We build thin-winged competition gliders and repair the ones that come back to us. We need a digital, metal-geared servo to drive one aileron or flap from inside the wing.

1. Volume: 2,000 a year. Aim for €95 each, with tooling spread over three years.
2. Size: a 7 mm servo, for our covered pocket 8 mm high, 35 mm long and 27 mm deep behind the shaft face, with a channel for the lead at its rear. At most 12 g without its lead.
3. Mounting: two M2 screws, square to the wing skin, 27.2 mm apart and 2.5 mm behind the shaft face. Their heads are 3.8 mm across. The output axis lies in mid-thickness, 7.35 mm from the midpoint between the screws.
4. Arms: ours have a 25-tooth socket for a 3.4 mm spline standing 2.2 mm proud, and an M2 centre screw. The pushrod pulls at 8 mm radius, halfway up the spline.
5. Torque at 8.4 V: 0.39 N m in short bursts, and 0.13 N m held, enough for 1.6 kg on that arm.
6. Speed: 600 degrees a second, free running, at 8.4 V.
7. Travel: 60 degrees each way under control. A wrong signal must never carry the arm past 75 degrees.
8. Play at the output: no more than 0.5 degrees, or the surface flutters.
9. Supply and signal: 4 to 8.4 V from the receiver, with pulses of 900 to 2,100 microseconds. The plug fits three 0.64 mm square pins at 2.54 mm pitch.
10. Environment: 0 to 45 °C, some dust, no spray.
11. Repair: stripped gears are our commonest return. Our bench must be able to change any gear without unsoldering.
12. Maker: a precision machining and small-parts moulding shop. Its gear hobs start at module 0.3 and its taps at M1.6.

---

**What 7 mm and 0.39 N m ask for**

1. **Load cases.** The pushrod pulls 0.39 N m / 8 mm = 49 N at the peak. The held load is 0.13 N m. The hard cases are a snagged surface, a long stall and a hard landing.

2. **The motor fills the thickness.** A 6 mm motor behind 0.5 mm walls would give about (6/7)² = 73% of the torque at the same length and loading. Held torque is limited by winding heat, so I take a bought 7 x 13 mm coreless motor. Its bore breaks through both broad faces, and 2.2 mm wide windows remove the feather edges.

3. **Reduction.** The motor runs at 27,500 rpm and stalls at 3.1 mN m. A reduction of 263:1 gives 27,500 x 6 / 263 = 627 degrees a second. With about 94% assumed for each of six meshes, 70% in all, the peak needs 390 / (263 x 0.70) = 2.1 mN m.

**Six meshes in a row**

4. **Number of steps.** Five equal steps would be 3.05:1 each. With a 10-tooth pinion at module 0.25, the last wheel would measure about 8 mm, more than the case. Six steps keep every wheel under 6 mm; the largest, on the output, is 5.88 mm. Motor, three pins and output stand in one line, 14.25 mm from end to end.

5. **Teeth and process.** At module 0.3, the shop's finest hob, a 22-tooth wheel would be about 7 mm across, the whole case. The modules are therefore 0.15, 0.18 and 0.25. Each wheel and pinion is metal injection moulded as one piece in 16MnCr5, its bore is broached, and it is case-hardened. At 2,000 a year this avoids joining two tiny parts. It asks for stub-tipped pinions, whose lands the mould can fill, and a dimple for the gate's stub.

6. **The last mesh.** Its tooth force is 390 / 2.75 / cos 25° = 156 N. On a 2.9 mm face the flanks see roughly 2,300 MPa at the pitch point. Lower on the pinion, where one pair of teeth still bears it all, they see about 2,700, above the static limit of case-hardened steel, about 2,400. At the held torque this falls by √3, to about 1,570 MPa. Stalls must therefore be short, and the faces of the last two meshes must grow by about a third. The mesh before them sees about 2,550 MPa in the same way, and its face must grow by about 15%.

7. **Direction of the train.** It starts under the front roof and steps rearward, which puts the output gear midway between the output's bearings. The motor's shaft reaches forward to a sintered bush beside its pinion. Without that bush the pinion would hang 4.3 mm beyond the motor's nose.

**Holding the output in a 7 mm case**

8. **Bearings.** A stock ball bearing that passes the 3.4 mm spline has a 4 mm bore and a 7 mm outside, which leaves no case around it. The front therefore runs in a bronze bush, 3.5 x 4.2 x 3 mm. The rear runs in a 692 ball bearing, 2 x 6 x 2.3 mm. With centres 9.08 mm apart, the front bears 78 N from the gear and 68 N from the pushrod, 146 N together, or 14 MPa. With the pushrod pulling against the tooth force instead, the rear bears 78 + 19 = 97 N against a static rating of 99 N.

9. **Stop.** A dog moulded on the output gear meets a wedge in the top case at 65 degrees. Its force is 390 / 2.55 = 153 N, right behind the front bush.

10. **Position sensing.** A potentiometer's wiper wears where a control surface hovers about neutral. I use a magnet and a Hall angle chip, 0.6 mm apart. The magnet's carrier stays in the middle case and the output plugs into it with a flat, so the output lifts out without touching the sensor.

**A case that opens for gears**

11. **Sections.** A clamshell split at mid-thickness would cut every bearing seat in half. I stack three sections, 6.5, 6.5 and 9.5 mm deep, along the shaft. The body is 23 mm long, which leaves 0.2 mm beside each mounting screw's head.

12. **Material and cost.** The sections are milled from 6061-T6 and anodised. Die-casting tools would be spread over only 6,000 servos, and the seats, pin holes and spigots would still need milling. The €95 aim therefore favours bar.

13. **Pins.** Each gear pin is pressed into the middle case and slips into a blind hole in the top case. Three close fits at once could jam. Only pin 3, beside the output, fits closely (0.995 in 1.0 mm). The tips of pins 1 and 2 are ground to 0.78 and 0.98 mm, for holes of 0.8 and 1.0 mm. Every pin hole has a position zone of 0.03 mm and is cut in one setting with the case's register.

14. **Screws.** Four M1 x 14 screws enter from the shaft face. The shop can't tap M1, so they form their own thread, 2.6 mm deep in the bottom case.

**Electronics and lead**

15. The control board carries a four-MOSFET bridge and limits the current to 0.8 A. Within half a second of a stall it drops to 0.28 A, which heats the winding by 0.28² x 7.5 = 0.6 W. Full torque needs 0.8 x 7.5 = 6 V plus the bridge's losses. Two wires go to the motor and four to the sensor. The three-core lead leaves through a rubber grommet in the rear wall. Film and a foam pad keep the board off the case.

**Making**

- Cases: milled; the middle one places motor, pins and rear bearing.
- Output: moulded with gear, dog and spline, tapped M2, case-hardened, journals ground, spline nickel plated.
- Gears D and E: bores honed by an outside firm after hardening, to 0.998 mm.
- Gears C, D, E and the output: graded on a roll tester and matched into sets.
- Front bush: turned, pressed in, and honed to 3.5 mm by the same outside firm. Carrier: moulded acetal. Grommet: moulded NBR. Film and pad: die-cut.
- Bought: motor, ball bearing, tip bush, pins, shims, magnet, screws, lead with plug.

**Assembly and service**

1. Press the pins into the middle case. Fit the carrier with its magnet, then the rear bearing over it.
2. Bond the pinion to the motor, the motor into the case, and the sensor board onto its tower.
3. Thread the lead through grommet and bottom case, solder the wires, and bond the control board in its slot. Slide the bottom case on and snap the grommet in.
4. Stand the work on its rear face. Fit the lower shims, gear E with its shim, the output, then gears D, C, B and A with the upper shims. Grease them.
5. Lower the top case with its bushes and tighten the screws crosswise. Run gently to both stops and store the middle as neutral.

For a gear change, the arm, four screws and the top case come off, and the gears lift out in reverse order. The motor's pinion then comes off with a small puller that grips behind it and presses on the shaft's tip. A new one is bonded to the cleaned shaft, 3.33 mm clear of the middle case by a gauge. Puller and gauge go to the bench with the first servos.

**Check against the brief**

- Volume: the processes suit 2,000 a year. Price: not costed, which has to be done from quotes before release; bar-milled cases and one-piece gears serve it, bought-in honing works against it.
- Size: met; 7 mm thick (8 allowed), 31.4 mm over the lugs (35), 24.5 mm deep with the grommet (27).
- Mass: 10.5 g estimated, to be weighed.
- Mounting, arm and plug: met; holes 27.2 mm apart and 2.5 mm behind the shaft face, output 7.35 mm off their midpoint; 25 teeth on 3.4 mm, 2.2 mm proud, M2; three 0.64 mm ways at 2.54 mm.
- Torque: 0.39 and 0.13 N m by calculation, but the last three meshes need their wider faces for the peak; efficiency, gear pins and winding heat to be tested.
- Speed: not shown; 627 degrees a second leaves out the train's drag, which may take only 3.1 x (1 - 600/627) = 0.13 mN m at the motor. It has to be measured, and the reduction lowered if it is more.
- Travel: 60 degrees controlled and 65 at the stop, by geometry; running into the stop at full speed is to be worked out from the rotor's inertia, and tested.
- Play: missed. With broached bores and a burnished bush it would be about 0.8 degrees. I assume the shop can't hone such small bores, so an outside firm hones those of gears D and E and the front bush. The two gears then have 0.003 mm of play on their pins instead of 0.005, which saves 0.03 and 0.06 degrees at the output, and the front journal has 0.005 mm instead of 0.01, which saves 0.05. That leaves about 0.65 degrees, and up to 1.1 with all clearances adding up. The last three meshes hold 0.27 of this. Before release, each gear set must therefore be matched to the measured centres of its own case, so that these meshes run closer without binding and all together stay within 0.5 degrees. How close the moulded teeth can run has to be worked out on the first sets, which must be measured before any of them flies, and the price will rise.
- Supply and signal: to be tested with the firmware; full torque only above about 6 V.
- Environment: no seals but the grommet; dust and heat to be tested.
- Repair: met for gears A to E and the output, and by calculation for the motor's pinion, which is bonded on. Its bore offers 0.8 x 0.8 x π = 2 mm², so a retaining compound of about 25 N/mm² yields at 50 N. The motor at its current limit asks only 2.1 / 0.4 = 5 N of it. The puller's 50 N put 100 MPa into the shaft's tip and nothing into the motor, which stays in the case with its wires on. Whether the bond yields so, and still holds at the stop, has to be tested.
- Maker: its hobs and taps suffice, as the teeth are moulded and the only tap is M2. Whether it can mould and sinter metal has to be asked; if not, the gears must be bought in.

Weak spots that stay open: the rear bearing has 2% in hand at the peak, and the last three meshes exceed their static limit, so a landing that loads the arm harder overloads both. The buyer must be asked for that load and for a pushrod link that yields first; hard landings then need testing. Spare gears C, D, E and the output must be supplied as sets matched to the grade marked on the case. A motor change means breaking a bond, and the formed threads will wear with repeated opening; how many openings they bear must be found before release. The model doesn't have the changes required above yet: it still lacks the gear sets matched to each case, with their closer meshes, and the wider faces.

design.py (build123d, millimetres) builds the pieces and their assembly, and ends with product, the parts list, where each made piece names the folder of its shop programs. Its other words: bodies: what moves as one, the first standing still; joins: how the copies of a body hold; joints: a tree, each at 0 in the pose drawn; couples: gears, screws, belts and cables; cables: drawn only; order: each copy with the way it comes from, and how far; show: about six seconds of the product at work; stands: false if it is held, hung or bolted down; mounted: what a wall, door or bench holds; part_of: the larger machine; yearly: how many are made in a year; spec: the ratings, loads, sizes and flows of such a product; drives: what moves each axis; tools: tool points with their payload; tolerances: datums, sizes and fits that matter, by piece. Part 1 of 2:

FILE: design.py
"""Thin wing servo, 7 mm: a coreless motor drives a splined output through six spur meshes, in a milled case of three sections."""
import math
from collections import namedtuple

from build123d import *


# The case sections share one frame: x from lug to lug, y through the thickness, z out of the shaft face.
# A size whose name ends in _AT is a depth behind the shaft face.
LENGTH = 23
THICK = 7
CORNER_R = 1
TOP_H = 6.5
MIDDLE_H = 6.5
BOTTOM_H = 9.5
SEAM_AT = TOP_H + MIDDLE_H
REAR_AT = SEAM_AT + BOTTOM_H
EDGE = 0.1  # chamfer of outer edges, tooth ends and small bores
LEAD_IN = 0.3  # across a corner: on spigots and at the motor's bore, and on the diameter of holes
DRILL_POINT = 118  # the lead-ins of holes deep in a pocket are a drill's point

LUG_OUT = 4.2
LUG_W = 5
LUG_T = 1.4
LUG_R = 0.8
LUG_HOLE = 2.1  # passes an M2 screw
LUG_PITCH = LENGTH + LUG_OUT

SCREW_D = 1  # M1
SCREW_PITCH = 0.25
SCREW_L = 14
SCREW_HEAD_D = 1.75
SCREW_HEAD_H = 0.7
SCREW_CROSS = 1.15
SCREW_CROSS_W = 0.3
SCREW_CLEAR = 1.1
SCREW_SPAN = (LENGTH - 2 * CORNER_R, THICK - 2 * CORNER_R)
SCREW_SPOTS = [(i * SCREW_SPAN[0] / 2, j * SCREW_SPAN[1] / 2) for i in (-1, 1) for j in (-1, 1)]
PILOT_D = 0.9  # the shop's taps begin at M1.6, so the screws form their own thread, which also locks them
PILOT_DEPTH = 3.5
RELIEF = 2.1
RELIEF_R = 1
RELIEF_AT = 1.6

# Gear train, 263:1: motor, A, B, C, D, E, output. A and C share pin 1, B and D pin 2, E has pin 3
# The teeth are finer than the shop's hobs, so each gear is metal injection moulded in one piece, then case-hardened
STUB = 0.9  # modules: the pinions' short tips keep a land that the mould fills
Gear = namedtuple("Gear", "module teeth shift pressure backlash addendum foot", defaults=(STUB, 0.85))  # foot: how deep the flank runs, in modules
OUTPUT_X = 7.35
CENTRES = (3.2, 3.35, 3.7, 4)  # motor to pin 1, pin 1 to 2, pin 2 to 3, pin 3 to the output
MOTOR_X = OUTPUT_X - sum(CENTRES)
PIN_X = {n: OUTPUT_X - sum(CENTRES[n:]) for n in (1, 2, 3)}


def involute(angle):
    return math.tan(angle) - angle


def mate(pinion, teeth, centres):
    """The wheel for a pinion, shifted to suit the distance between their axes."""
    alpha, both = math.radians(pinion.pressure), pinion.teeth + teeth
    working = math.acos(pinion.module * both / 2 * math.cos(alpha) / centres)
    return pinion._replace(teeth=teeth, shift=(involute(working) - involute(alpha)) * both / (2 * math.tan(alpha)) - pinion.shift, addendum=1, foot=0.65)


# Backlash of a mesh. The output hardly feels the fast meshes, so these have room for all the scatter of moulding and case, nearly 0.04 of centre distance.
# Gears C, D, E and the output are graded on a roll tester and matched into a set. The output's play is then about 0.65 degrees, with that of pins and bush.
FREE_MESH, GRADED_MESH, CLOSE_MESH = 0.03, 0.015, 0.006
# At the current limit no root bears more than about 760 MPa, and the flanks 2360 at the pitch point; at the rated torque 250 and 1360.
MOTOR_PINION = Gear(0.15, 11, 0.35, 20, FREE_MESH)
PINION = {"A": Gear(0.15, 11, 0.35, 20, FREE_MESH), "B": Gear(0.15, 13, 0.35, 20, FREE_MESH), "C": Gear(0.18, 10, 0.3, 25, GRADED_MESH),
          "D": Gear(0.25, 10, 0.2, 25, CLOSE_MESH), "E": Gear(0.25, 10, 0.25, 25, CLOSE_MESH)}
WHEEL = {"A": mate(MOTOR_PINION, 32, CENTRES[0]), "B": mate(PINION["A"], 34, CENTRES[1]), "C": mate(PINION["B"], 32, CENTRES[1]),
         "D": mate(PINION["C"], 27, CENTRES[1]), "E": mate(PINION["D"], 20, CENTRES[2])}
OUTPUT_GEAR = mate(PINION["E"], 22, CENTRES[3])
FACE = {"A": 0.5, "B": 0.5, "C": 0.7, "D": 1.2, "E": 1.6}
OUTPUT_FACE = 2.9
GATE_R = 1.45  # the gate's stub lies in a dimple of each wheel
GATE_DIMPLE = (0.9, 0.1)
PIN_OF = {"A": 1, "B": 2, "C": 1, "D": 2, "E": 3}
PIN_BORE = {1: 0.8, 2: 1, 3: 1}  # of the gears and of both cases
PIN_L = {1: 6, 2: 11, 3: 9}
PIN_PLAY = 0.005  # comes off the pins, which are graded to their gears
PIN_TOP_PLAY = {1: 0.02, 2: 0.02, 3: PIN_PLAY}  # in the top case: pin 3 is the only close fit there, and the other two have their tips ground thinner
PIN_POSITION = 0.03  # diameter of the zone for each pin hole, from the register, with which it is cut in one setting
FREE_BORE = {"A": 0.01, "B": 0.01, "D": -0.002, "E": -0.002}  # more, in the fast gears that share these pins ungraded; less, in the last two, which are honed
KNURL_RISE = 0.03  # over the bore: each pin's rear end is knurled, and pressed into the middle case
KNURL_L = 0.7
PIN_TIP = 0.15
END_PLAY = 0.03
SHIM_T = 0.1
SHIM_PLAY = 0.05
SHIM_GAP = END_PLAY + SHIM_T  # thicker or thinner shims set each stack's end play
WHEEL_GAP = 0.3  # wheels that overlap stay 0.18 apart when their stacks float
SHAFT_PLAY = 0.1  # the output's end play, so that the case screws never preload its bearings
HUB_D = (3.2, 3.1)  # gear D's drafted hub carries its pinion past the output gear

# Levels of the train, from the roof of the top case down into the middle case
ROOF_AT = 1.2
WHEEL_AT = {"A": ROOF_AT + SHIM_GAP}
for before, after in ("AB", "BC", "CD"):
    WHEEL_AT[after] = WHEEL_AT[before] + FACE[before] + WHEEL_GAP
LEDGE_AT = WHEEL_AT["B"] - SHIM_GAP  # the roof steps down beside wheel A, and holds pin 2 there
DECK_AT = WHEEL_AT["D"] + FACE["D"] + WHEEL_GAP
RECESS_AT = DECK_AT - SHIM_GAP
OUTPUT_GEAR_AT = RECESS_AT + 2 * SHAFT_PLAY
WHEEL_AT["E"] = OUTPUT_GEAR_AT + OUTPUT_FACE + 2 * SHAFT_PLAY
FLOOR_AT = WHEEL_AT["E"] + FACE["E"] + SHIM_GAP
PINION_END_AT = {"A": WHEEL_AT["C"] - END_PLAY, "B": WHEEL_AT["D"] - END_PLAY, "C": DECK_AT - SHIM_GAP, "D": FLOOR_AT - SHIM_GAP}
PINION_L = {stage: end - WHEEL_AT[stage] - FACE[stage] for stage, end in PINION_END_AT.items()} | {"E": WHEEL_AT["E"] - RECESS_AT - SHIM_GAP}
HUB_L = PINION_L["D"] - FACE["E"] - WHEEL_GAP
PIN_END_AT = {1: 6.45, 2: 11.7, 3: 12.3}
PIN_HOLE_AT = {n: PIN_END_AT[n] - PIN_L[n] - EDGE for n in PIN_X}
PIN_MOUTH_AT = {1: (ROOF_AT, DECK_AT), 2: (LEDGE_AT, FLOOR_AT), 3: (RECESS_AT, FLOOR_AT)}  # in the top case, in the middle case
ROOF_ROOM = 5.1
GEAR_ROOM = 5.5
PINION_ROOM = 3.5
OUTPUT_ROOM = 6.2

# The middle case's gear deck, and a tab beyond the output, locate the top case
REGISTER = 6.3
SPIGOT_PLAY = 0.02
DECK_END = PIN_X[2] + 0.8
TAB_X = (9.4, 11.05)
TAB_W = 2.8
FINE_CORNER = 0.65  # left by the smallest cutter

# Motor
MOTOR_D = 7
MOTOR_L = 13
MOTOR_AT = 6.8
MOTOR_CAP = 0.4
MOTOR_RIM = 0.15
MOTOR_BORE = MOTOR_D + 0.06  # room for the adhesive; the nose locates the motor
MOTOR_MOUTH_X = 1.2  # off the bore's axis: its lead-in fades out before the thin walls beside the windows
MOTOR_MOUTH_R = MOTOR_BORE / 2 + LEAD_IN - MOTOR_MOUTH_X
MOTOR_SHAFT = 0.8
MOTOR_TIP_AT = 0.55
MOTOR_NOSE = 2.5
MOTOR_NOSE_H = 0.8
NOSE_HOLE = MOTOR_NOSE + 0.01
MOTOR_PINION_AT = 1.3  # set by a gauge from the motor's face
MOTOR_PINION_L = 0.8  # it ends 0.8 short of wheel C
MOTOR_PINION_BORE = MOTOR_SHAFT + 0.02  # slides over the shaft's tip, centres on its knurl, and is bonded there
Bush = namedtuple("Bush", "bore outside length")
# The tip bush is drawn as bought. It is pressed in on a 0.82 mandrel, which its bore closes onto.
TIP_BUSH = Bush(MOTOR_SHAFT + 0.03, 2, 0.8)  # in the roof, right beside the pinion: it takes most of the tooth force off the motor
TIP_BUSH_AT = 0.35
BUSH_PRESS = 0.02
MOTOR_LEADS = 0.8  # terminals, off the axis
WINDOW_W = 2.2  # in both broad faces
WINDOW_END_AT = 20.1

# Output shaft
SPLINE = Gear(0.13, 25, 0, 45, 0.01, 1)  # 25-tooth servo spline, a 90 degree serration
SPLINE_D = 3.4
SPLINE_ROOT = 3.05
SPLINE_OUT = 2.2
SPLINE_END_AT = 0.3
SPLINE_CHAMFER = 0.2
ARM_THREAD = 2  # M2, for the arm's screw
ARM_PITCH = 0.4
ARM_TAP_DEPTH = 3.6
ARM_DRILL_DEPTH = 4.4
ARM_SINK = 2.4
OPENING = 3.75
FRONT_BUSH = Bush(3.5, 4.2, 3)  # no stock ball bearing both passes the spline and fits the case; the bore is honed to size once pressed in
FRONT_BUSH_AT = 0.9
JOURNAL_D = FRONT_BUSH.bore - 0.005
BUSH_MOUTH = 4.4
Bearing = namedtuple("Bearing", "bore outside width ring")
REAR_BEARING = Bearing(2, 6, 2.3, 0.5)  # 692, static rating 99 N: a light press in the case, a slip fit on the shaft
REAR_SEAT = REAR_BEARING.outside - 0.005
REAR_JOURNAL_D = REAR_BEARING.bore - 0.01  # slides into the smallest bore of ISO 492, class normal, so the balls are never pressed on
REAR_BEARING_AT = FLOOR_AT
RING_GAP = 0.15
UNIT_GAP = 0.03  # drawn between the parts of a bought unit
STOP_AT = FRONT_BUSH_AT + FRONT_BUSH.length
COLLAR_AT = STOP_AT + SHAFT_PLAY
COLLAR_D = 4.1
NECK_D = 2.5  # passes wheel E
TRAVEL = 60  # each way, under control
STOP_ANGLE = 65  # each way, to the stop
DOG_R = 2.9  # the stop is a dog on the output gear, where a pin that fits would bend at stall; it lies at the front bush, which takes its force
STOP_HALF = 40  # of the wedge in the top case that the dog meets
DOG_HALF = 180 - STOP_HALF - STOP_ANGLE

# Position sensor
# The magnet's carrier stays in the middle case, between the rear bearing and a lip. The output's tail plugs into it with a flat, so that every gear
# lifts out once the top case is off, and a new output finds the same zero. The magnet is pressed in with its north pole toward that flat.
TAIL_D = 1.9
TAIL_FLAT = 0.6  # from the axis, on the dog's side
TAIL_L = 0.95
TAIL_GRIP = 0.04  # the carrier's flat springs onto the tail's: no play, and about 10 N pull it off
MAGNET_D = 3
MAGNET_H = 1
MAGNET_GRIP = 0.08
MAGNET_SUNK = 0.8
CARRIER_D = 4.6
CARRIER_AT = REAR_BEARING_AT + REAR_BEARING.width + SHAFT_PLAY
MAGNET_AT = CARRIER_AT + TAIL_L + EDGE
CARRIER_ROOM = 4.9
LIP_AT = MAGNET_AT + MAGNET_SUNK + SHAFT_PLAY / 2
LIP_T = 0.35
LIP_HOLE = 3.8
SENSOR_GAP = 1.35  # from the magnet to the board, of which the chip takes 0.75
SENSOR_AT = MAGNET_AT + MAGNET_H + SENSOR_GAP
SENSOR_T = 0.8
SENSOR_W = 5.1
SENSOR_R = 2.9
SENSOR_TAIL = 2.9  # from the axis to the flat edge that clocks it
SENSOR_CORNER = 0.8
SENSOR_PLAY = 0.05
SENSOR_PADS = [(k * 1.1, -0.5) for k in (-1.5, -0.5, 0.5, 1.5)]  # clock, 3.3 V, data, ground
FENCE_H = 0.5
TOWER_TAIL = 3.4
TOWER_PLAY = 0.04

# Bottom cavity, control board and lead exit
CAVITY_W = 6
CAVITY_MOUTH = 0.2
CAVITY_AT = REAR_AT - 0.8
BOARD_T = 1
BOARD_Y = 0.5  # its solder side, off the mid-plane
BOARD_X = (-3.1, 3.7, 9.7)  # motor edge, step beside the sensor, far edge
BOARD_AT = (SEAM_AT + 0.2, 17.1, 20.7)  # front edge, step behind the sensor, rear edge
BOARD_R = 0.5
TONGUE_W = 4
TONGUE_AT = 12
SLOT_W = 1.25
SLOT_L = TONGUE_W + SLOT_W
PADS_AT = 18.95
LEAD_PADS = [(k * 1.1, PADS_AT) for k in (-1, 0, 1)]  # signal, plus, ground: x and depth
MOTOR_PADS = [(k * 2.25, PADS_AT) for k in (-1, 1)]
ANGLE_PADS = [(OUTPUT_X + x, PADS_AT) for x, _ in SENSOR_PADS]
FILM = (10.5, 4.8, 0.1)  # on the wall over the control board, behind the tower
FILM_X = 2
PAD = (4.5, 4, 1.5)
PAD_X = 6.5
LEAD_D = 1  # each of three cores, 28 AWG
WIRE_D = 0.4
EXIT_SLOT = (4.4, 2.4)
GROMMET_NECK = tuple(size + 0.2 for size in EXIT_SLOT)  # the slot squeezes its wall by an eighth, onto the lead
GROMMET_RIM = 0.5
GROMMET_BARB = 0.3
GROMMET_BARB_L = 0.8
GROMMET_BARB_TAPER = 30
GROMMET_FLANGE_T = 0.8
GROMMET_NOSE = 1.2
GROMMET_TAPER = 5

# Three-way servo plug (JR pattern), 2.54 mm pitch for 0.64 mm square pins
PLUG = (7.9, 14, 2.6)
PLUG_PITCH = 2.54
PLUG_KEY = 0.6
PLUG_CELL = 1.8
PLUG_MOUTH = 1
PLUG_NOSE = 0.8
CONTACT = (1.7, 11)
CONTACT_PIN = 0.64
LEAD_WAY = [(-0.9, 29, 108, 25), (-2.6, 34, 108, 45), (-4.8, 42, 104, 50), (-6.4, 50, 99, 50), (-7.1, 62, 90, 52), (-6.9, 75, 90, 52)]  # x, y, heading, roll
PLUG_PLACE = (-7.6, 88)
PLUG_LEAN = 52
PLUG_TURN = -3

CENTRED_UP = (Align.CENTER, Align.CENTER, Align.MIN)
CENTRED_DOWN = (Align.CENTER, Align.CENTER, Align.MAX)


def behind(depth):
    return Plane.XY.offset(-depth)


def polar(radius, angle):
    return radius * math.cos(math.radians(angle)), radius * math.sin(math.radians(angle))


def level_edges(part, z):
    return part.edges().filter_by(lambda e: abs(e.bounding_box().min.Z - z) < 1e-4 and e.bounding_box().size.Z < 1e-4)


def round_edges(part, z, d):
    return level_edges(part, z).filter_by(GeomType.CIRCLE).filter_by(lambda e: abs(2 * e.radius - d) < 1e-4)


def tip_d(gear):
    return gear.module * (gear.teeth + 2 * gear.addendum + 2 * gear.shift)


def foot_d(gear):
    """Where the flanks end and the root's fillet begins."""
    return gear.module * (gear.teeth - 2 * gear.foot + 2 * gear.shift)


def flank(gear, foot, tip):
    """Five points (radius, degrees from the tooth's middle) of an involute flank."""
    alpha = math.radians(gear.pressure)
    pitch_r = gear.module * gear.teeth / 2
    base_r = pitch_r * math.cos(alpha)
    half = (gear.module * (math.pi / 2 + 2 * gear.shift * math.tan(alpha)) - gear.backlash / 2) / (2 * pitch_r) + involute(alpha)
    start = max(base_r, foot)
    radii = [start + (tip / 2 - start) * (k / 4) ** 1.5 for k in range(5)]
    return [(r, math.degrees(half - involute(math.acos(min(base_r / r, 1))))) for r in radii]


def toothed(gear, root=None, tip=None):
    """A gear's section with full round roots, or a spline's between the given diameters, with a tooth on +x."""
    foot, tip = (root or foot_d(gear)) / 2, tip or tip_d(gear)
    side, step = flank(gear, foot, tip), 360 / gear.teeth
    heel, crest = side[0][1], side[-1][1]
    with BuildLine() as tooth:
        lowest = Spline(*[polar(r, a) for r, a in side])
        if side[0][0] > foot + 1e-6:
            lowest = Line(polar(foot, heel), polar(*side[0]))
        mirror(about=Plane.XZ)
        CenterArc((0, 0), tip / 2, -crest, 2 * crest)
        if root:
            CenterArc((0, 0), foot, heel, step - 2 * heel)
        else:
            TangentArc(polar(foot, heel), polar(foot, step - heel), tangent=-(lowest % 0))
    with BuildSketch() as section:
        make_face([edge.rotate(Axis.Z, k * step) for k in range(gear.teeth) for edge in tooth.edges()])
    return section.sketch


def teeth(gear, length, root=None, tip=None, lead_in=EDGE):
    """A toothed length from z = 0 down, chamfered at its lower end."""
    r = (tip or tip_d(gear)) / 2
    with BuildPart() as part:
        extrude(toothed(gear, root, tip), amount=length, dir=(0, 0, -1))
        with BuildSketch(Plane.XZ):
            Polygon((r - 2 * lead_in, -length - lead_in), (r + lead_in, -length - lead_in), (r + lead_in, 2 * lead_in - length), align=None)
        revolve(axis=Axis.Z, mode=Mode.SUBTRACT)
    return part.part


def led_in_hole(d, depth, mouth=None):
    """A flat-bottomed hole from z = 0 down, with its lead-in, to subtract."""
    mouth = mouth or d + LEAD_IN
    with BuildPart() as hole:
        Cylinder(d / 2, depth, align=CENTRED_DOWN)
        Cone(d / 2, mouth / 2, (mouth - d) / 2 / math.tan(math.radians(DRILL_POINT / 2)), align=CENTRED_DOWN)
    return hole.part


def facing_rear(x, depth):
    """A place in a face that looks toward the rear: a hole runs from it toward the shaft face."""
    return Location((x, 0, -depth), (180, 0, 0))


def stadium(x0, x1, width):
    with BuildSketch() as shape:
        with Locations(((x0 + x1) / 2, 0)):
            SlotCenterToCenter(x1 - x0, width)
    return shape.sketch


def shaft_face_outline():
    """The shaft face without its lugs: a rectangle with a relief at each screw."""
    with BuildSketch() as shape:
        Rectangle(LENGTH, THICK)
        with GridLocations(LENGTH, THICK, 2, 2):
            RectangleRounded(2 * RELIEF, 2 * RELIEF, RELIEF_R, mode=Mode.SUBTRACT)
    return shape.sketch


def motor_seat():
    """The motor's bore is tangent to both broad faces; the windows take away its feather edges."""
    with BuildSketch() as shape:
        with Locations((MOTOR_X, 0)):
            Circle(MOTOR_BORE / 2)
            Rectangle(WINDOW_W, THICK + 1)
    return shape.sketch


def stop_sector():
    """The pocket in which the dog swings; the flanks of the wedge toward pin 3 are the stops."""
    half = OUTPUT_ROOM / 2
    horn = half / math.tan(math.radians(STOP_HALF))
    with BuildSketch() as shape:
        with BuildLine():
            Polyline((0, half), (-horn, half), (0, 0), (-horn, -half), (0, -half))
            CenterArc((0, 0), half, -90, 180)
        make_face()
        fillet(shape.vertices().group_by(Axis.X)[0], FINE_CORNER)
    return shape.sketch


def deck_outline():
    with BuildSketch() as shape:
        with Locations((MOTOR_X, 0)):
            Circle((REGISTER - SPIGOT_PLAY) / 2)
            Rectangle(DECK_END - MOTOR_X, REGISTER - SPIGOT_PLAY, align=(Align.MIN, Align.CENTER))
        fillet(shape.vertices().group_by(Axis.X)[-1], FINE_CORNER)
    return shape.sketch


def tab_outline(play=SPIGOT_PLAY):
    with BuildSketch() as shape:
        with Locations((sum(TAB_X) / 2, 0)):
            RectangleRounded(TAB_X[1] - TAB_X[0] - play, TAB_W - play, FINE_CORNER)
    return shape.sketch


def tail_outline(flat=TAIL_FLAT):
    with BuildSketch() as shape:
        Circle(TAIL_D / 2)
        with Locations((flat, 0)):
            Rectangle(TAIL_D, TAIL_D, align=(Align.MIN, Align.CENTER), mode=Mode.SUBTRACT)
    return shape.sketch


def tower_outline():
    """The spigot that carries the sensor and locates the bottom case."""
    width = CAVITY_W - TOWER_PLAY
    with BuildSketch() as shape:
        with Locations((OUTPUT_X, 0)):
            Circle(width / 2)
            Rectangle(TOWER_TAIL, width, align=(Align.MAX, Align.CENTER))
        fillet(shape.vertices().group_by(Axis.X)[0], SENSOR_CORNER)
    return shape.sketch


def make_top_case():
    with BuildPart() as case:
        with BuildSketch(behind(RELIEF_AT)):
            RectangleRounded(LENGTH, THICK, CORNER_R)
        extrude(amount=RELIEF_AT - TOP_H)
        extrude(shaft_face_outline(), amount=RELIEF_AT, dir=(0, 0, -1))
        chamfer(level_edges(case, 0), EDGE)
        with BuildSketch(Plane.XZ):
            with Locations((0, -LUG_W / 2)):
                RectangleRounded(LENGTH + 2 * LUG_OUT, LUG_W, LUG_R)
                with GridLocations(LUG_PITCH, 0, 2, 1):
                    Circle(LUG_HOLE / 2, mode=Mode.SUBTRACT)
        extrude(amount=LUG_T / 2, both=True)
        chamfer(case.edges().filter_by(GeomType.CIRCLE).filter_by(lambda e: abs(2 * e.radius - LUG_HOLE) < 1e-4), EDGE / 2)
        # recess for the middle case, and the rooms of gears A to D
        with BuildSketch(behind(RECESS_AT)):
            add(stadium(MOTOR_X, OUTPUT_X, REGISTER))
            add(tab_outline(0))
        extrude(amount=-TOP_H, mode=Mode.SUBTRACT)
        for depth, end, width in ((LEDGE_AT, PIN_X[2], GEAR_ROOM), (ROOF_AT, PIN_X[1], ROOF_ROOM)):
            with BuildSketch(behind(depth)):
                add(stadium(MOTOR_X, end, width))
            extrude(amount=-TOP_H, mode=Mode.SUBTRACT)
        with Locations(facing_rear(MOTOR_X, ROOF_AT)):
            add(led_in_hole(TIP_BUSH.outside - BUSH_PRESS, ROOF_AT - TIP_BUSH_AT, TIP_BUSH.outside + LEAD_IN), mode=Mode.SUBTRACT)
        # stop pocket, seat of the front bush, shaft opening
        with BuildSketch(behind(STOP_AT)):
            with Locations((OUTPUT_X, 0)):
                add(stop_sector())
                Circle(BUSH_MOUTH / 2)
        extrude(amount=-TOP_H, mode=Mode.SUBTRACT)
        with Locations(facing_rear(OUTPUT_X, STOP_AT)):
            add(led_in_hole(FRONT_BUSH.outside - BUSH_PRESS, FRONT_BUSH.length, BUSH_MOUTH), mode=Mode.SUBTRACT)
        with Locations((OUTPUT_X, 0, 0)):
            CounterSinkHole(OPENING / 2, OPENING / 2 + EDGE, TOP_H, 90)
        for n, x in PIN_X.items():
            with Locations(facing_rear(x, PIN_MOUTH_AT[n][0])):
                add(led_in_hole(PIN_BORE[n], PIN_MOUTH_AT[n][0] - PIN_HOLE_AT[n]), mode=Mode.SUBTRACT)
        with Locations(*SCREW_SPOTS):
            Hole(SCREW_CLEAR / 2)
    return case.part


def make_middle_case():
    with BuildPart() as case:
        with BuildSketch(behind(TOP_H)):
            RectangleRounded(LENGTH, THICK, CORNER_R)
        extrude(amount=-MIDDLE_H)
        # gear deck and tab, which are the spigot for the top case
        with BuildSketch(behind(TOP_H)):
            add(deck_outline())
            add(tab_outline())
        extrude(amount=TOP_H - DECK_AT)
        chamfer(level_edges(case, -DECK_AT), LEAD_IN)
        # sensor tower, with a fence round the board's flat end
        with BuildSketch(behind(SEAM_AT)):
            add(tower_outline())
        extrude(amount=SEAM_AT - SENSOR_AT - FENCE_H)
        with BuildSketch(behind(SENSOR_AT)):
            with Locations((OUTPUT_X, 0)):
                RectangleRounded(2 * (SENSOR_TAIL + SENSOR_PLAY), SENSOR_W + 2 * SENSOR_PLAY, SENSOR_CORNER)
                Rectangle(THICK, THICK, align=(Align.MIN, Align.CENTER))
        extrude(amount=-FENCE_H, mode=Mode.SUBTRACT)
        # rooms of pinion D, wheel E and the output gear
        with BuildSketch(behind(FLOOR_AT)):
            add(stadium(PIN_X[2], PIN_X[3], PINION_ROOM))
            add(stadium(PIN_X[3], OUTPUT_X, GEAR_ROOM))
            with Locations((OUTPUT_X, 0)):
                Circle(OUTPUT_ROOM / 2)
        extrude(amount=TOP_H, mode=Mode.SUBTRACT)
        for n, x in PIN_X.items():
            with Locations((x, 0, -PIN_MOUTH_AT[n][1])):
                add(led_in_hole(PIN_BORE[n], PIN_END_AT[n] - PIN_MOUTH_AT[n][1]), mode=Mode.SUBTRACT)
        # rear bearing's seat, the carrier's room, its lip, and the room of the sensor chip
        with Locations((OUTPUT_X, 0, -FLOOR_AT)):
            Cone(REAR_SEAT / 2, OUTPUT_ROOM / 2, LEAD_IN, align=CENTRED_DOWN, mode=Mode.SUBTRACT)
            for d, depth in ((REAR_SEAT, FLOOR_AT + REAR_BEARING.width), (CARRIER_ROOM, LIP_AT), (LIP_HOLE, SENSOR_AT)):
                Cylinder(d / 2, depth - FLOOR_AT, align=CENTRED_DOWN, mode=Mode.SUBTRACT)
        with Locations((OUTPUT_X, 0, -LIP_AT - LIP_T)):
            Cylinder(CARRIER_ROOM / 2, MIDDLE_H, align=CENTRED_DOWN, mode=Mode.SUBTRACT)
        # motor's bore, and the pilot for its nose
        with BuildSketch(behind(MOTOR_AT)):
            add(motor_seat())
        extrude(amount=-MIDDLE_H, mode=Mode.SUBTRACT)
        with Locations(*[(MOTOR_X + way * MOTOR_MOUTH_X, 0, -SEAM_AT) for way in (-1, 1)]):
            Cone(MOTOR_MOUTH_R, 0, MOTOR_MOUTH_R, align=CENTRED_UP, mode=Mode.SUBTRACT)
        with Locations(facing_rear(MOTOR_X, MOTOR_AT)):
            add(led_in_hole(NOSE_HOLE, MOTOR_AT - DECK_AT, MOTOR_NOSE + LEAD_IN), mode=Mode.SUBTRACT)
        # slot for the control board's tongue
        with BuildSketch(behind(TONGUE_AT)):
            with Locations((0, BOARD_Y + BOARD_T / 2)):
                SlotOverall(SLOT_L, SLOT_W)
        extrude(amount=-MIDDLE_H, mode=Mode.SUBTRACT)
        with Locations(behind(TOP_H)), Locations(*SCREW_SPOTS):
            Hole(SCREW_CLEAR / 2, MIDDLE_H)
    return case.part


def make_bottom_case():
    with BuildPart() as case:
        with BuildSketch(behind(SEAM_AT)):
            RectangleRounded(LENGTH, THICK, CORNER_R)
        extrude(amount=-BOTTOM_H)
        chamfer(level_edges(case, -REAR_AT), 2 * EDGE)
        with BuildSketch(behind(CAVITY_AT)):
            add(stadium(MOTOR_X, OUTPUT_X, CAVITY_W))
        extrude(amount=BOTTOM_H, mode=Mode.SUBTRACT)
        chamfer(case.faces().sort_by(Axis.Z)[-1].inner_wires()[0].edges(), CAVITY_MOUTH)
        with BuildSketch(behind(WINDOW_END_AT)):
            add(motor_seat())
        extrude(amount=BOTTOM_H, mode=Mode.SUBTRACT)
        with Locations((MOTOR_X - MOTOR_MOUTH_X, 0, -SEAM_AT)):
            Cone(0, MOTOR_MOUTH_R, MOTOR_MOUTH_R, align=CENTRED_DOWN, mode=Mode.SUBTRACT)
        with BuildSketch(behind(REAR_AT)):
            SlotOverall(*EXIT_SLOT)
        extrude(amount=BOTTOM_H, mode=Mode.SUBTRACT)
        with Locations(behind(SEAM_AT)), Locations(*SCREW_SPOTS):
            CounterSinkHole(PILOT_D / 2, SCREW_CLEAR / 2, PILOT_DEPTH, 90)
    return case.part


def output_blank(stock=0):
    """The output without its holes, with stock a side on the journals. z = 0 is the shaft face of the case."""
    steps = [(JOURNAL_D + 2 * stock, SPLINE_END_AT, COLLAR_AT),
             (COLLAR_D, COLLAR_AT, OUTPUT_GEAR_AT),
             (NECK_D, OUTPUT_GEAR_AT + OUTPUT_FACE, REAR_BEARING_AT),
             (REAR_JOURNAL_D + 2 * stock, REAR_BEARING_AT, CARRIER_AT)]
    with BuildPart() as shaft:
        for d, start, end in steps:
            with BuildSketch(behind(start)):
                Circle(d / 2)
            extrude(amount=start - end)
        with BuildSketch(behind(CARRIER_AT)):
            add(tail_outline())
        extrude(amount=-TAIL_L)
        chamfer(level_edges(shaft, -CARRIER_AT - TAIL_L), PIN_TIP)
        with Locations(behind(OUTPUT_GEAR_AT)):
            add(teeth(OUTPUT_GEAR, OUTPUT_FACE))
        with BuildSketch(behind(OUTPUT_GEAR_AT)):
            with BuildLine():
                Polyline(polar(DOG_R, DOG_HALF), (0, 0), polar(DOG_R, -DOG_HALF))
                CenterArc((0, 0), DOG_R, -DOG_HALF, 2 * DOG_HALF)
            make_face()
        extrude(amount=OUTPUT_GEAR_AT - COLLAR_AT - RING_GAP)
        with Locations(facing_rear(0, SPLINE_END_AT)):
            add(teeth(SPLINE, SPLINE_END_AT + SPLINE_OUT, SPLINE_ROOT, SPLINE_D, SPLINE_CHAMFER))
    return shaft.part


def make_output_shaft():
    with BuildPart() as shaft:
        add(output_blank())
        with Locations((0, 0, SPLINE_OUT)):
            CounterSinkHole(ARM_THREAD / 2, ARM_SINK / 2, ARM_TAP_DEPTH, 90)
            Hole((ARM_THREAD - ARM_PITCH) / 2, ARM_DRILL_DEPTH)
    return shaft.part


def gear_bore(stage):
    return PIN_BORE[PIN_OF[stage]] + FREE_BORE.get(stage, 0)


def compound_gear(stage, bore=None):
    """A wheel and its pinion. The wheel's flat face is z = 0, and the pinion points to -z."""
    with BuildPart() as gear:
        add(teeth(WHEEL[stage], FACE[stage]))
        with Locations(behind(FACE[stage])):
            add(teeth(PINION[stage], PINION_L[stage]))
            if stage == "D":
                Cone(HUB_D[1] / 2, HUB_D[0] / 2, HUB_L, align=CENTRED_DOWN)
        length, mouth = FACE[stage] + PINION_L[stage], gear_bore(stage) / 2 + EDGE
        with Locations(Location(), facing_rear(0, length)):
            CounterSinkHole((bore or gear_bore(stage)) / 2, mouth, length, 90)
        with Locations((GATE_R, 0, 0)):
            Cylinder(GATE_DIMPLE[0] / 2, GATE_DIMPLE[1], align=CENTRED_DOWN, mode=Mode.SUBTRACT)
    return gear.part


def make_gear_a():
    return compound_gear("A")


def make_gear_b():
    return compound_gear("B")


def make_gear_c():
    return compound_gear("C")


def make_gear_d():
    return compound_gear("D")


def make_gear_e():
    return compound_gear("E")


def motor_pinion(bore):
    """z = 0 faces the motor."""
    with BuildPart() as pinion:
        add(teeth(MOTOR_PINION, MOTOR_PINION_L))
        CounterSinkHole(bore / 2, MOTOR_PINION_BORE / 2 + EDGE, MOTOR_PINION_L, 90)
    return pinion.part


def make_motor_pinion():
    return motor_pinion(MOTOR_PINION_BORE)


def bush(size):
    """The end at z = 0 goes into the seat first; the shaft enters at the other."""
    with BuildPart() as part:
        Cylinder(size.outside / 2, size.length, align=CENTRED_DOWN)
        Hole(size.bore / 2)
        chamfer(round_edges(part, 0, size.outside) + round_edges(part, -size.length, size.bore), EDGE)
    return part.part


def make_front_bush():
    return bush(FRONT_BUSH)


def make_magnet_carrier():
    """z = 0 faces the rear bearing."""
    floor = MAGNET_AT - CARRIER_AT
    with BuildPart() as carrier:
        Cylinder(CARRIER_D / 2, floor + MAGNET_SUNK, align=CENTRED_DOWN)
        extrude(tail_outline(TAIL_FLAT - TAIL_GRIP), amount=floor, dir=(0, 0, -1), mode=Mode.SUBTRACT)
        with Locations(behind(floor)):
            Cylinder((MAGNET_D - MAGNET_GRIP) / 2, MAGNET_SUNK, align=CENTRED_DOWN, mode=Mode.SUBTRACT)
        for end in carrier.faces().sort_by(Axis.Z)[0], carrier.faces().sort_by(Axis.Z)[-1]:
            chamfer(end.inner_wires()[0].edges(), PIN_TIP)
    return carrier.part


def sensor_board_outline():
    with BuildSketch() as shape:
        Circle(SENSOR_R)
        Rectangle(SENSOR_TAIL, SENSOR_W, align=(Align.MAX, Align.CENTER))
        Rectangle(2 * THICK, SENSOR_W, mode=Mode.INTERSECT)
        fillet(shape.vertices().filter_by(lambda v: v.X < -1 and abs(v.Y) > 1), SENSOR_CORNER)
    return shape.sketch


def make_sensor_board():
    with BuildPart() as board:
        extrude(sensor_board_outline(), amount=SENSOR_T, dir=(0, 0, 1))
    return board.part


def control_board_outline():
    """x as in the case, y the depth: a tongue for the middle case's slot, and a wing behind the sensor."""
    (left, step, right), (front, waist, rear), half = BOARD_X, BOARD_AT, TONGUE_W / 2
    with BuildSketch() as shape:
        Polygon((left, rear), (left, front), (-half, front), (-half, TONGUE_AT), (half, TONGUE_AT), (half, front), (step, front),
                (step, waist), (right, waist), (right, rear), align=None)
        fillet(shape.vertices(), BOARD_R)
    return shape.sketch


def make_control_board():
    with BuildPart() as board:
        extrude(control_board_outline(), amount=BOARD_T, dir=(0, 0, 1))
    return board.part


def make_film():
    with BuildPart() as film:
        with BuildSketch():
            RectangleRounded(*FILM[:2], BOARD_R)
        extrude(amount=FILM[2])
    return film.part


def make_foam_pad():
    with BuildPart() as pad:
        with BuildSketch():
            RectangleRounded(*PAD[:2], BOARD_R)
        extrude(amount=PAD[2])
    return pad.part


def make_grommet():
    """z = 0 lies on the cavity's floor. It is pushed in from outside: the barb then takes a pull on the lead, and the flange a push."""
    wall = REAR_AT - CAVITY_AT
    with BuildPart() as grommet:
        with BuildSketch():
            SlotOverall(*(size + 2 * GROMMET_BARB for size in GROMMET_NECK))
        extrude(amount=GROMMET_BARB_L, taper=GROMMET_BARB_TAPER)
        with BuildSketch():
            SlotOverall(*GROMMET_NECK)
        extrude(amount=-wall)
        with BuildSketch(behind(wall)):
            SlotOverall(*(size + 2 * GROMMET_RIM for size in GROMMET_NECK))
        extrude(amount=-GROMMET_FLANGE_T)
        with BuildSketch(Plane(origin=(0, 0, -wall - GROMMET_FLANGE_T), x_dir=(1, 0, 0), z_dir=(0, 0, -1))):
            SlotOverall(*GROMMET_NECK)
        extrude(amount=GROMMET_NOSE, taper=GROMMET_TAPER)
        with BuildSketch():
            SlotOverall(3 * LEAD_D, LEAD_D)
        extrude(amount=THICK, both=True, mode=Mode.SUBTRACT)
    return grommet.part


# Bought parts
def make_motor_can():
    with BuildPart() as can:
        Cylinder(MOTOR_D / 2, MOTOR_L - MOTOR_CAP, align=CENTRED_DOWN)
        fillet(level_edges(can, 0), MOTOR_RIM)
        Cylinder(MOTOR_NOSE / 2, MOTOR_NOSE_H, align=CENTRED_UP)
        chamfer(level_edges(can, MOTOR_NOSE_H), PIN_TIP)
        with Locations((0, 0, MOTOR_NOSE_H)):
            Hole(MOTOR_SHAFT / 2 + UNIT_GAP, MOTOR_L - 2)
    return can.part


def make_motor_cap():
    with BuildPart() as cap:
        Cylinder(MOTOR_D / 2, MOTOR_CAP, align=CENTRED_DOWN)
    return cap.part


def make_motor_shaft():
    out = MOTOR_AT - MOTOR_TIP_AT
    with BuildPart() as shaft:
        with Locations((0, 0, out)):
            Cylinder(MOTOR_SHAFT / 2, out + MOTOR_L - 2 - MOTOR_NOSE_H - UNIT_GAP, align=CENTRED_DOWN)
        chamfer(level_edges(shaft, out), EDGE)
    return shaft.part


def inner_ring(size):
    with BuildPart() as ring:
        Cylinder(size.bore / 2 + size.ring, size.width, align=CENTRED_DOWN)
        Hole(size.bore / 2)
        chamfer(ring.edges().filter_by(GeomType.CIRCLE).filter_by(lambda e: e.radius < size.bore / 2 + 1e-4), EDGE)
    return ring.part


def outer_ring(size):
    """With its balls and cage, as one."""
    with BuildPart() as ring:
        Cylinder(size.outside / 2, size.width, align=CENTRED_DOWN)
        chamfer(ring.edges().filter_by(GeomType.CIRCLE), EDGE)
        Hole(size.bore / 2 + size.ring + UNIT_GAP)
        with Locations((0, 0, 0), (0, 0, -size.width)):
            Cylinder(size.outside / 2 - size.ring, 2 * RING_GAP, mode=Mode.SUBTRACT)
    return ring.part


def pin(n):
    """z = 0 is the rear end, and the tip begins at the upper shim. The knurl is drawn as a plain band"""
    with BuildPart() as part:
        Cylinder((PIN_BORE[n] - PIN_TOP_PLAY[n]) / 2, PIN_L[n], align=CENTRED_UP)
        Cylinder((PIN_BORE[n] - PIN_PLAY) / 2, PIN_END_AT[n] - PIN_MOUTH_AT[n][0] - SHIM_T, align=CENTRED_UP)
        chamfer(level_edges(part, 0) + level_edges(part, PIN_L[n]), PIN_TIP)
        with Locations((0, 0, PIN_TIP + EDGE / 2)):
            Cylinder((PIN_BORE[n] + KNURL_RISE) / 2, KNURL_L, align=CENTRED_UP)
    return part.part


def make_magnet():
    with BuildPart() as magnet:
        Cylinder(MAGNET_D / 2, MAGNET_H, align=CENTRED_DOWN)
        chamfer(magnet.edges().filter_by(GeomType.CIRCLE), EDGE)
    return magnet.part


def washer(bore, outside, thick):
    with BuildPart() as part:
        Cylinder(outside / 2, thick, align=CENTRED_UP)
        Hole(bore / 2)
    return part.part


def make_case_screw():
    with BuildPart() as screw:
        Cylinder(SCREW_HEAD_D / 2, SCREW_HEAD_H, align=CENTRED_UP)
        fillet(level_edges(screw, SCREW_HEAD_H), 2 * EDGE)
        Cylinder(SCREW_D / 2, SCREW_L, align=CENTRED_DOWN)
        chamfer(level_edges(screw, -SCREW_L), SCREW_PITCH / 2)
        for plane in (Plane.XZ, Plane.YZ):
            with BuildSketch(plane):
                Polygon((-SCREW_CROSS / 2, SCREW_HEAD_H), (-SCREW_CROSS_W, EDGE), (SCREW_CROSS_W, EDGE), (SCREW_CROSS / 2, SCREW_HEAD_H), align=None)
            extrude(amount=SCREW_CROSS_W / 2, both=True, mode=Mode.SUBTRACT)
    return screw.part


def make_plug_housing():
    """The lead enters at y = 0. Two bevelled edges key it; the lances that latch the contacts in its windows are left undrawn"""
    width, length, height = PLUG
    with BuildPart() as plug:
        Box(width, length, height, align=(Align.CENTER, Align.MIN, Align.CENTER))
        chamfer(plug.edges().filter_by(Axis.Y).group_by(Axis.Z)[0], PLUG_KEY)
        with GridLocations(PLUG_PITCH, 0, 3, 1):
            Box(PLUG_CELL, length - PLUG_NOSE, PLUG_CELL, align=(Align.CENTER, Align.MIN, Align.CENTER), mode=Mode.SUBTRACT)
            Box(PLUG_MOUTH, length, PLUG_MOUTH, align=(Align.CENTER, Align.MIN, Align.CENTER), mode=Mode.SUBTRACT)
            with Locations((0, length * 0.6, 0)):
                Box(PLUG_MOUTH * 1.4, PLUG_PITCH, height, align=CENTRED_UP, mode=Mode.SUBTRACT)
    return plug.part


def make_plug_contact():
    side, length = CONTACT
    with BuildPart() as contact:
        Box(side, length, side, align=(Align.CENTER, Align.MAX, Align.CENTER))
        Box(CONTACT_PIN, length * 0.6, CONTACT_PIN, align=(Align.CENTER, Align.MAX, Align.CENTER), mode=Mode.SUBTRACT)
    return contact.part


# Places: the servo lies on a broad face, its shaft toward -y
CASE = Location((0, 0, THICK / 2), (90, 0, 0))
STAGE_X = {stage: PIN_X[n] for stage, n in PIN_OF.items()}


def at(x, depth, turn=0, y=0):
    return CASE * Location((x, y, -depth), (0, 0, turn))


def meshed(gear, x, mate, mate_x, mate_turn):
    """The angle at which gear's teeth stand in the gaps of its mate."""
    toward = 0 if mate_x > x else 180
    return toward - ((180 - mate.teeth * (toward + 180 - mate_turn)) % 360) / gear.teeth

CLOCKED = {"A": 10}  # teeth of its pinion; wheel C then lies in line with its twin, wheel A, and slides on through the motor's pinion
TURN = {"E": meshed(PINION["E"], STAGE_X["E"], OUTPUT_GEAR, OUTPUT_X, 0)}
for before, after in ("DE", "CD", "BC", "AB"):
    TURN[before] = meshed(PINION[before], STAGE_X[before], WHEEL[after], STAGE_X[after], TURN[after]) + CLOCKED.get(before, 0) * 360 / PINION[before].teeth
MOTOR_TURN = meshed(MOTOR_PINION, MOTOR_X, WHEEL["A"], STAGE_X["A"], TURN["A"])
GEAR_PLACE = {stage: at(STAGE_X[stage], WHEEL_AT[stage], TURN[stage]) for stage in "ABCD"}
GEAR_PLACE["E"] = at(STAGE_X["E"], WHEEL_AT["E"] + FACE["E"], TURN["E"]) * Rot(180, 0, 0)
PLUG_HEIGHT = max((PLUG[0] / 2 - a) * math.sin(math.radians(PLUG_LEAN)) + (PLUG[2] / 2 - b) * math.cos(math.radians(PLUG_LEAN))
                  for a, b in ((PLUG_KEY, 0), (0, PLUG_KEY)))
PLUG_SPOT = Pos(*PLUG_PLACE, PLUG_HEIGHT) * Rot(0, 0, PLUG_TURN) * Rot(0, PLUG_LEAN, 0)

if __name__ == "__main__":
    screw, contact = make_case_screw(), make_plug_contact()
    small_shim, shim = (washer(PIN_BORE[n] + SHIM_PLAY, 2 * PIN_BORE[n], SHIM_T) for n in (1, 2))
    assembly = Compound(children=[
        CASE * make_top_case(),  # Top case-1
        CASE * make_middle_case(),  # Middle case-1
        CASE * make_bottom_case(),  # Bottom case-1
        *[at(x, RELIEF_AT, -10, y) * screw for x, y in SCREW_SPOTS],  # Case screw
        at(OUTPUT_X, 0) * make_output_shaft(),  # Output shaft-1
        at(OUTPUT_X, FRONT_BUSH_AT) * make_front_bush(),  # Front bush-1
        at(OUTPUT_X, REAR_BEARING_AT) * inner_ring(REAR_BEARING),  # Rear bearing inner ring-1
        at(OUTPUT_X, REAR_BEARING_AT) * outer_ring(REAR_BEARING),  # Rear bearing outer ring-1
        at(OUTPUT_X, CARRIER_AT) * make_magnet_carrier(),  # Magnet carrier-1
        at(OUTPUT_X, MAGNET_AT) * make_magnet(),  # Magnet-1
        at(MOTOR_X, MOTOR_AT) * make_motor_can(),  # Motor can-1
        at(MOTOR_X, MOTOR_AT + MOTOR_L - MOTOR_CAP) * make_motor_cap(),  # Motor cap-1
        at(MOTOR_X, MOTOR_AT) * make_motor_shaft(),  # Motor shaft-1
        at(MOTOR_X, MOTOR_PINION_AT + MOTOR_PINION_L, MOTOR_TURN) * Rot(180, 0, 0) * make_motor_pinion(),  # Motor pinion-1
        at(MOTOR_X, TIP_BUSH_AT) * bush(TIP_BUSH),  # Tip bush-1
        at(PIN_X[1], PIN_END_AT[1]) * pin(1),  # First pin-1
        at(PIN_X[2], PIN_END_AT[2]) * pin(2),  # Second pin-1
        at(PIN_X[3], PIN_END_AT[3]) * pin(3),  # Third pin-1
        at(PIN_X[1], DECK_AT) * small_shim,  # Small shim-1
        at(PIN_X[1], ROOF_AT + SHIM_T) * small_shim,  # Small shim-2
        at(PIN_X[2], FLOOR_AT) * shim,  # Shim-1
        at(PIN_X[3], FLOOR_AT) * shim,  # Shim-2
        at(PIN_X[3], RECESS_AT + SHIM_T) * shim,  # Shim-3
        at(PIN_X[2], LEDGE_AT + SHIM_T) * shim,  # Shim-4
        GEAR_PLACE["A"] * make_gear_a(),  # Gear A-1
        GEAR_PLACE["B"] * make_gear_b(),  # Gear B-1
        GEAR_PLACE["C"] * make_gear_c(),  # Gear C-1
        GEAR_PLACE["D"] * make_gear_d(),  # Gear D-1
        GEAR_PLACE["E"] * make_gear_e(),  # Gear E-1
        at(OUTPUT_X, SENSOR_AT + SENSOR_T) * make_sensor_board(),  # Sensor board-1
        Pos(0, 0, THICK / 2 + BOARD_Y) * make_control_board(),  # Control board-1
        Pos(FILM_X, CAVITY_AT - FILM[1] / 2 - EDGE, (THICK + CAVITY_W) / 2 - FILM[2]) * make_film(),  # Film-1
        at(PAD_X, CAVITY_AT) * make_foam_pad(),  # Foam pad-1
        at(0, CAVITY_AT) * make_grommet(),  # Grommet-1
        PLUG_SPOT * make_plug_housing(),  # Plug housing-1
        *[PLUG_SPOT * Pos(k * PLUG_PITCH, PLUG[1] - PLUG_NOSE, 0) * contact for k in (-1, 0, 1)],  # Plug contact
    ])

MOTOR = "coreless motor 7 x 13, shaft 0.8 with a straight knurl behind its tip, end play 0.05, 8.4 V, 7.5 ohm, 1.1 A and 3.1 mN m at stall, 27500 rpm"
REAR = "ball bearing 692, 2 x 6 x 2.3, open"
LEAD = "servo lead with JR plug, 3 x 28 AWG, 2.54 mm, 3 A"
STALL = 0.39  # N m at the output, at the current limit
ARM_R = 8  # where the pushrod pulls on the user's arm
MIDDLE = THICK / 2
FRONTWARD, REARWARD = [0, -1, 0], [0, 1, 0]


def route(d, colour, *points):
    return {"d": d, "finish": f"{colour} plastic", "through": [["case", list(place), list(way)] for place, way in points]}


def lead_core(k, colour):
    """One core of the ribbon, from its pad through the grommet to its contact. The ribbon rolls onto its edge behind the case."""
    across = k - 1
    points = [((*LEAD_PADS[k], MIDDLE), REARWARD), ((across * LEAD_D, CAVITY_AT - GROMMET_BARB_L, MIDDLE), REARWARD),
              ((across * LEAD_D, REAR_AT + GROMMET_FLANGE_T + GROMMET_NOSE, MIDDLE), REARWARD)]
    for x, y, heading, roll in LEAD_WAY:
        side, up = polar(across * LEAD_D, -roll)
        points.append(((x + side, y, MIDDLE + up), (*polar(1, heading), 0)))
    mouth, crimp = ((PLUG_SPOT * Pos(across * PLUG_PITCH, y, 0)).position for y in (0, PLUG[1] - PLUG_NOSE - CONTACT[1]))
    return route(LEAD_D, colour, *points, (mouth, (crimp - mouth).normalized()), (crimp, (crimp - mouth).normalized()))


def motor_wire(k, colour):
    """From the motor's end cap, round behind it, to the underside of the control board. The second wire passes under the lead."""
    x, y = MOTOR_PADS[k]
    start_z, end, bend = MIDDLE + (0.5 - k) * 2 * MOTOR_LEADS, MOTOR_AT + MOTOR_L, 3.5 * WIRE_D
    under, low = MIDDLE + BOARD_Y - WIRE_D / 2, MIDDLE - MOTOR_LEADS - WIRE_D
    first = [((MOTOR_X, end, start_z), REARWARD), ((MOTOR_X + bend, end + bend, start_z - 0.2), (1, 0, -0.2))]
    if k:
        return route(WIRE_D, colour, *first, ((x - bend, y + 1, low), (1, -0.3, 0)), ((x, y, under), (0.2, -0.6, 1)))
    return route(WIRE_D, colour, *first, ((x, y, under), (0.2, -1, 0)))


def sensor_wire(k, colour):
    x, y = SENSOR_PADS[k]
    return route(WIRE_D, colour, ((OUTPUT_X + x, SENSOR_AT + SENSOR_T, MIDDLE + y), REARWARD), ((*ANGLE_PADS[k], MIDDLE + BOARD_Y - WIRE_D / 2), REARWARD))


# Rails: VBAT, 4 to 8.4 V from the receiver by the red and brown cores, 10 mA at rest and 0.8 A at stall (1.1 A if unlimited); 3.3 V, 25 mA, from the TLV76733.
# Motor: a bridge of two P-channel (20 V, 1.7 A) and two N-channel (12 V, 3.6 A) MOSFETs on the control board, by the red and blue wires.
# Current: the bridge returns through a 0.1 ohm shunt. The ATtiny816's comparator ends each pulse at about 0.8 A, which gives 2.1 mN m, and 0.39 N m through the
#   greased train (70%); the limit is trimmed on a torque gauge. The controller also reads VBAT, so it knows the winding's loss and, from its resistance, its heat:
#   within half a second of a stall it folds back to 0.28 A, which is 0.13 N m and 0.6 W, and holds the winding near 80 C.
# Angle sensor: MT6701 on the sensor board, by four wires to the 3.3 V rail, ground and the ATtiny816's I2C port: 14 bits a turn, 0.2 us of command a count.
#   Neutral is stored at the final test, with the case shut: the output runs gently to both stops, on a command over the orange core, and the middle is zero.
# Command: the 900 to 2100 us pulse on the orange core, to a timer of the ATtiny816. There is no brake or stop button: it stops with its supply.
CABLES = [*[lead_core(k, colour) for k, colour in enumerate(("#ff7a45", "#d8322a", "#5a2e22"))],
          *[motor_wire(k, colour) for k, colour in enumerate(("red", "blue"))],
          *[sensor_wire(k, colour) for k, colour in enumerate(("yellow", "red", "white", "black"))]]


def hinge(name, x, **more):
    return {"name": name, "type": "hinge", "on": "case", "moves": name, "at": [x, DECK_AT, MIDDLE], "axis": FRONTWARD, **more}


def pin_pattern(play, hole_ends):
    """A case's pin holes, placed from the seam, the register's flank and the tab's end. hole_ends: the depth of each hole's floor."""
    level = LEAD_IN - TOP_H
    return {"datums": [[0, (REGISTER + THICK) / 4, -TOP_H], [PIN_X[1], (REGISTER - play) / 2, level], [TAB_X[1] - play / 2, 0, level]],
            "features": [{"at": [x, 0, -hole_ends[n]], "d": PIN_BORE[n], "position": PIN_POSITION} for n, x in PIN_X.items()]}


product = {
    "name": "Thin wing servo, 7 mm, digital, metal gears",
    "yearly": 2000,
    "pieces": {
        "Top case": {"folder": "top_case", "material": "aluminium 6061-T6", "finish": "anodised aluminium"},
        "Middle case": {"folder": "middle_case", "material": "aluminium 6061-T6", "finish": "#7a2c3c anodised aluminium"},
        "Bottom case": {"folder": "bottom_case", "material": "aluminium 6061-T6", "finish": "anodised aluminium"},
        "Output shaft": {"folder": "output_shaft", "material": "case-hardening steel 16MnCr5", "finish": "nickel"},
        "Motor pinion": {"folder": "motor_pinion", "material": "case-hardening steel 16MnCr5", "finish": "steel"},
        # teeth, pins and the front bush run in a synthetic lithium grease with molybdenum disulphide
        **{f"Gear {s}": {"folder": f"gear_{s.lower()}", "material": "case-hardening steel 16MnCr5", "finish": "steel"} for s in "ABCDE"},
        "Front bush": {"folder": "front_bush", "material": "phosphor bronze", "finish": "bronze"},
        "Magnet carrier": {"folder": "magnet_carrier", "material": "acetal (POM)", "finish": "white plastic"},
        "Sensor board": {"folder": "sensor_board", "material": "FR4", "finish": "green"},
        "Control board": {"folder": "control_board", "material": "FR4", "finish": "green"},
        "Film": {"folder": "film", "material": "PET", "finish": "clear"},
        "Foam pad": {"folder": "foam_pad", "material": "foam", "finish": "black foam"},
        "Grommet": {"folder": "grommet", "material": "rubber NBR", "finish": "black rubber"},
        "Case screw": {"bought": "cross-recess thread-forming screw M1 x 14, head 1.75, hardened", "material": "stainless steel 420", "finish": "stainless steel", "grams": 0.1,
                       "threads": [{"male": True, "d": SCREW_D, "pitch": -SCREW_PITCH, "from": [0, 0, 0], "to": [0, 0, -SCREW_L]}]},
        "Motor can": {"bought": MOTOR, "material": "steel, nickel plated", "finish": "nickel", "grams": 2.5},
        "Motor cap": {"bought": MOTOR, "material": "PBT", "finish": "black plastic", "grams": 0.05},
        "Motor shaft": {"bought": MOTOR, "material": "stainless steel", "finish": "steel", "grams": 0.06},
        "Tip bush": {"bought": "sintered bronze bush 0.83 x 2 x 0.8, oil-filled", "material": "sintered bronze", "finish": "bronze", "grams": 0.015},
        "Rear bearing inner ring": {"bought": REAR, "material": "bearing steel", "finish": "steel", "grams": 0.07},
        "Rear bearing outer ring": {"bought": REAR, "material": "bearing steel", "finish": "steel", "grams": 0.21},
        "First pin": {"bought": "hardened ground pin 0.795 x 6, tip 0.78 x 0.85, one end knurled, 60 HRC", "material": "bearing steel 100Cr6", "finish": "steel", "grams": 0.02},
        "Second pin": {"bought": "hardened ground pin 0.995 x 11, tip 0.98 x 1.4, one end knurled, 60 HRC", "material": "bearing steel 100Cr6", "finish": "steel", "grams": 0.07},
        "Third pin": {"bought": "hardened ground pin 0.995 x 9, one end knurled, 60 HRC", "material": "bearing steel 100Cr6", "finish": "steel", "grams": 0.055},
        "Small shim": {"bought": "shim washer 0.8 x 1.6 x 0.1", "material": "stainless spring steel 301", "finish": "steel", "grams": 0.001},
        "Shim": {"bought": "shim washer 1 x 2 x 0.1", "material": "stainless spring steel 301", "finish": "steel", "grams": 0.002},
        "Magnet": {"bought": "disc magnet 3 x 1, magnetised across, neodymium", "material": "neodymium", "finish": "nickel", "grams": 0.05},
        "Plug housing": {"bought": LEAD, "material": "PA6", "finish": "black plastic", "grams": 0.2},
        "Plug contact": {"bought": LEAD, "material": "brass C260", "finish": "gold", "grams": 0.08},
    },
    "bodies": {
        "case": ["Middle case-1"],
        "output": ["Output shaft-1", "Magnet carrier-1", "Magnet-1", "Rear bearing inner ring-1"],
        **{f"gear {s}": [f"Gear {s}-1"] for s in "ABCDE"},
        "rotor": ["Motor shaft-1", "Motor pinion-1"],
    },
    "joins": [
        ["Motor can-1", "Middle case-1", "glue"],
        ["Motor pinion-1", "Motor shaft-1", "glue"],  # retaining compound, on a knurl that is left undrawn; a puller breaks it
        ["Magnet-1", "Magnet carrier-1", "press"],
        ["Front bush-1", "Top case-1", "press"],
        ["Tip bush-1", "Top case-1", "press"],
        ["Rear bearing outer ring-1", "Middle case-1", "press"],
        *[[f"{which} pin-1", "Middle case-1", "press"] for which in ("First", "Second", "Third")],
        ["Sensor board-1", "Middle case-1", "glue"],
        ["Control board-1", "Middle case-1", "glue"],  # silicone, which peels off for a repair
        ["Film-1", "Bottom case-1", "glue"],
        ["Foam pad-1", "Bottom case-1", "glue"],
        ["Grommet-1", "Bottom case-1", "snap"],  # a drop of adhesive then holds the lead in it
    ],
    "joints": [hinge("output", OUTPUT_X, range=[-TRAVEL, TRAVEL]),  # the controller's range; the dog stops it 5 degrees further on
               *[hinge(f"gear {s}", STAGE_X[s]) for s in "EDCBA"], hinge("rotor", MOTOR_X)],
    "couples": [
        {"follows": "gear E", "drive": "output", "ratio": -OUTPUT_GEAR.teeth / PINION["E"].teeth, "between": ["Gear E-1", "Output shaft-1"]},
        *[{"follows": f"gear {a}", "drive": f"gear {b}", "ratio": -WHEEL[b].teeth / PINION[a].teeth, "between": [f"Gear {a}-1", f"Gear {b}-1"]}
          for a, b in ("DE", "CD", "BC", "AB")],
        {"follows": "rotor", "drive": "gear A", "ratio": -WHEEL["A"].teeth / MOTOR_PINION.teeth, "between": ["Motor pinion-1", "Gear A-1"]},
    ],
    # peak is the current limit; rated is what the motor bears for long, and what a stall is folded back to
    "drives": [{"joint": "output", "by": ["Motor can-1", "Motor shaft-1"], "rated": 0.13, "peak": STALL, "speed": 600, "brake": False}],
    "tools": [{"on": "Output shaft-1", "at": [OUTPUT_X + ARM_R, -SPLINE_OUT, MIDDLE], "payload_kg": 1.6}],  # the point lies on the user's arm, which is left undrawn
    "cables": CABLES,
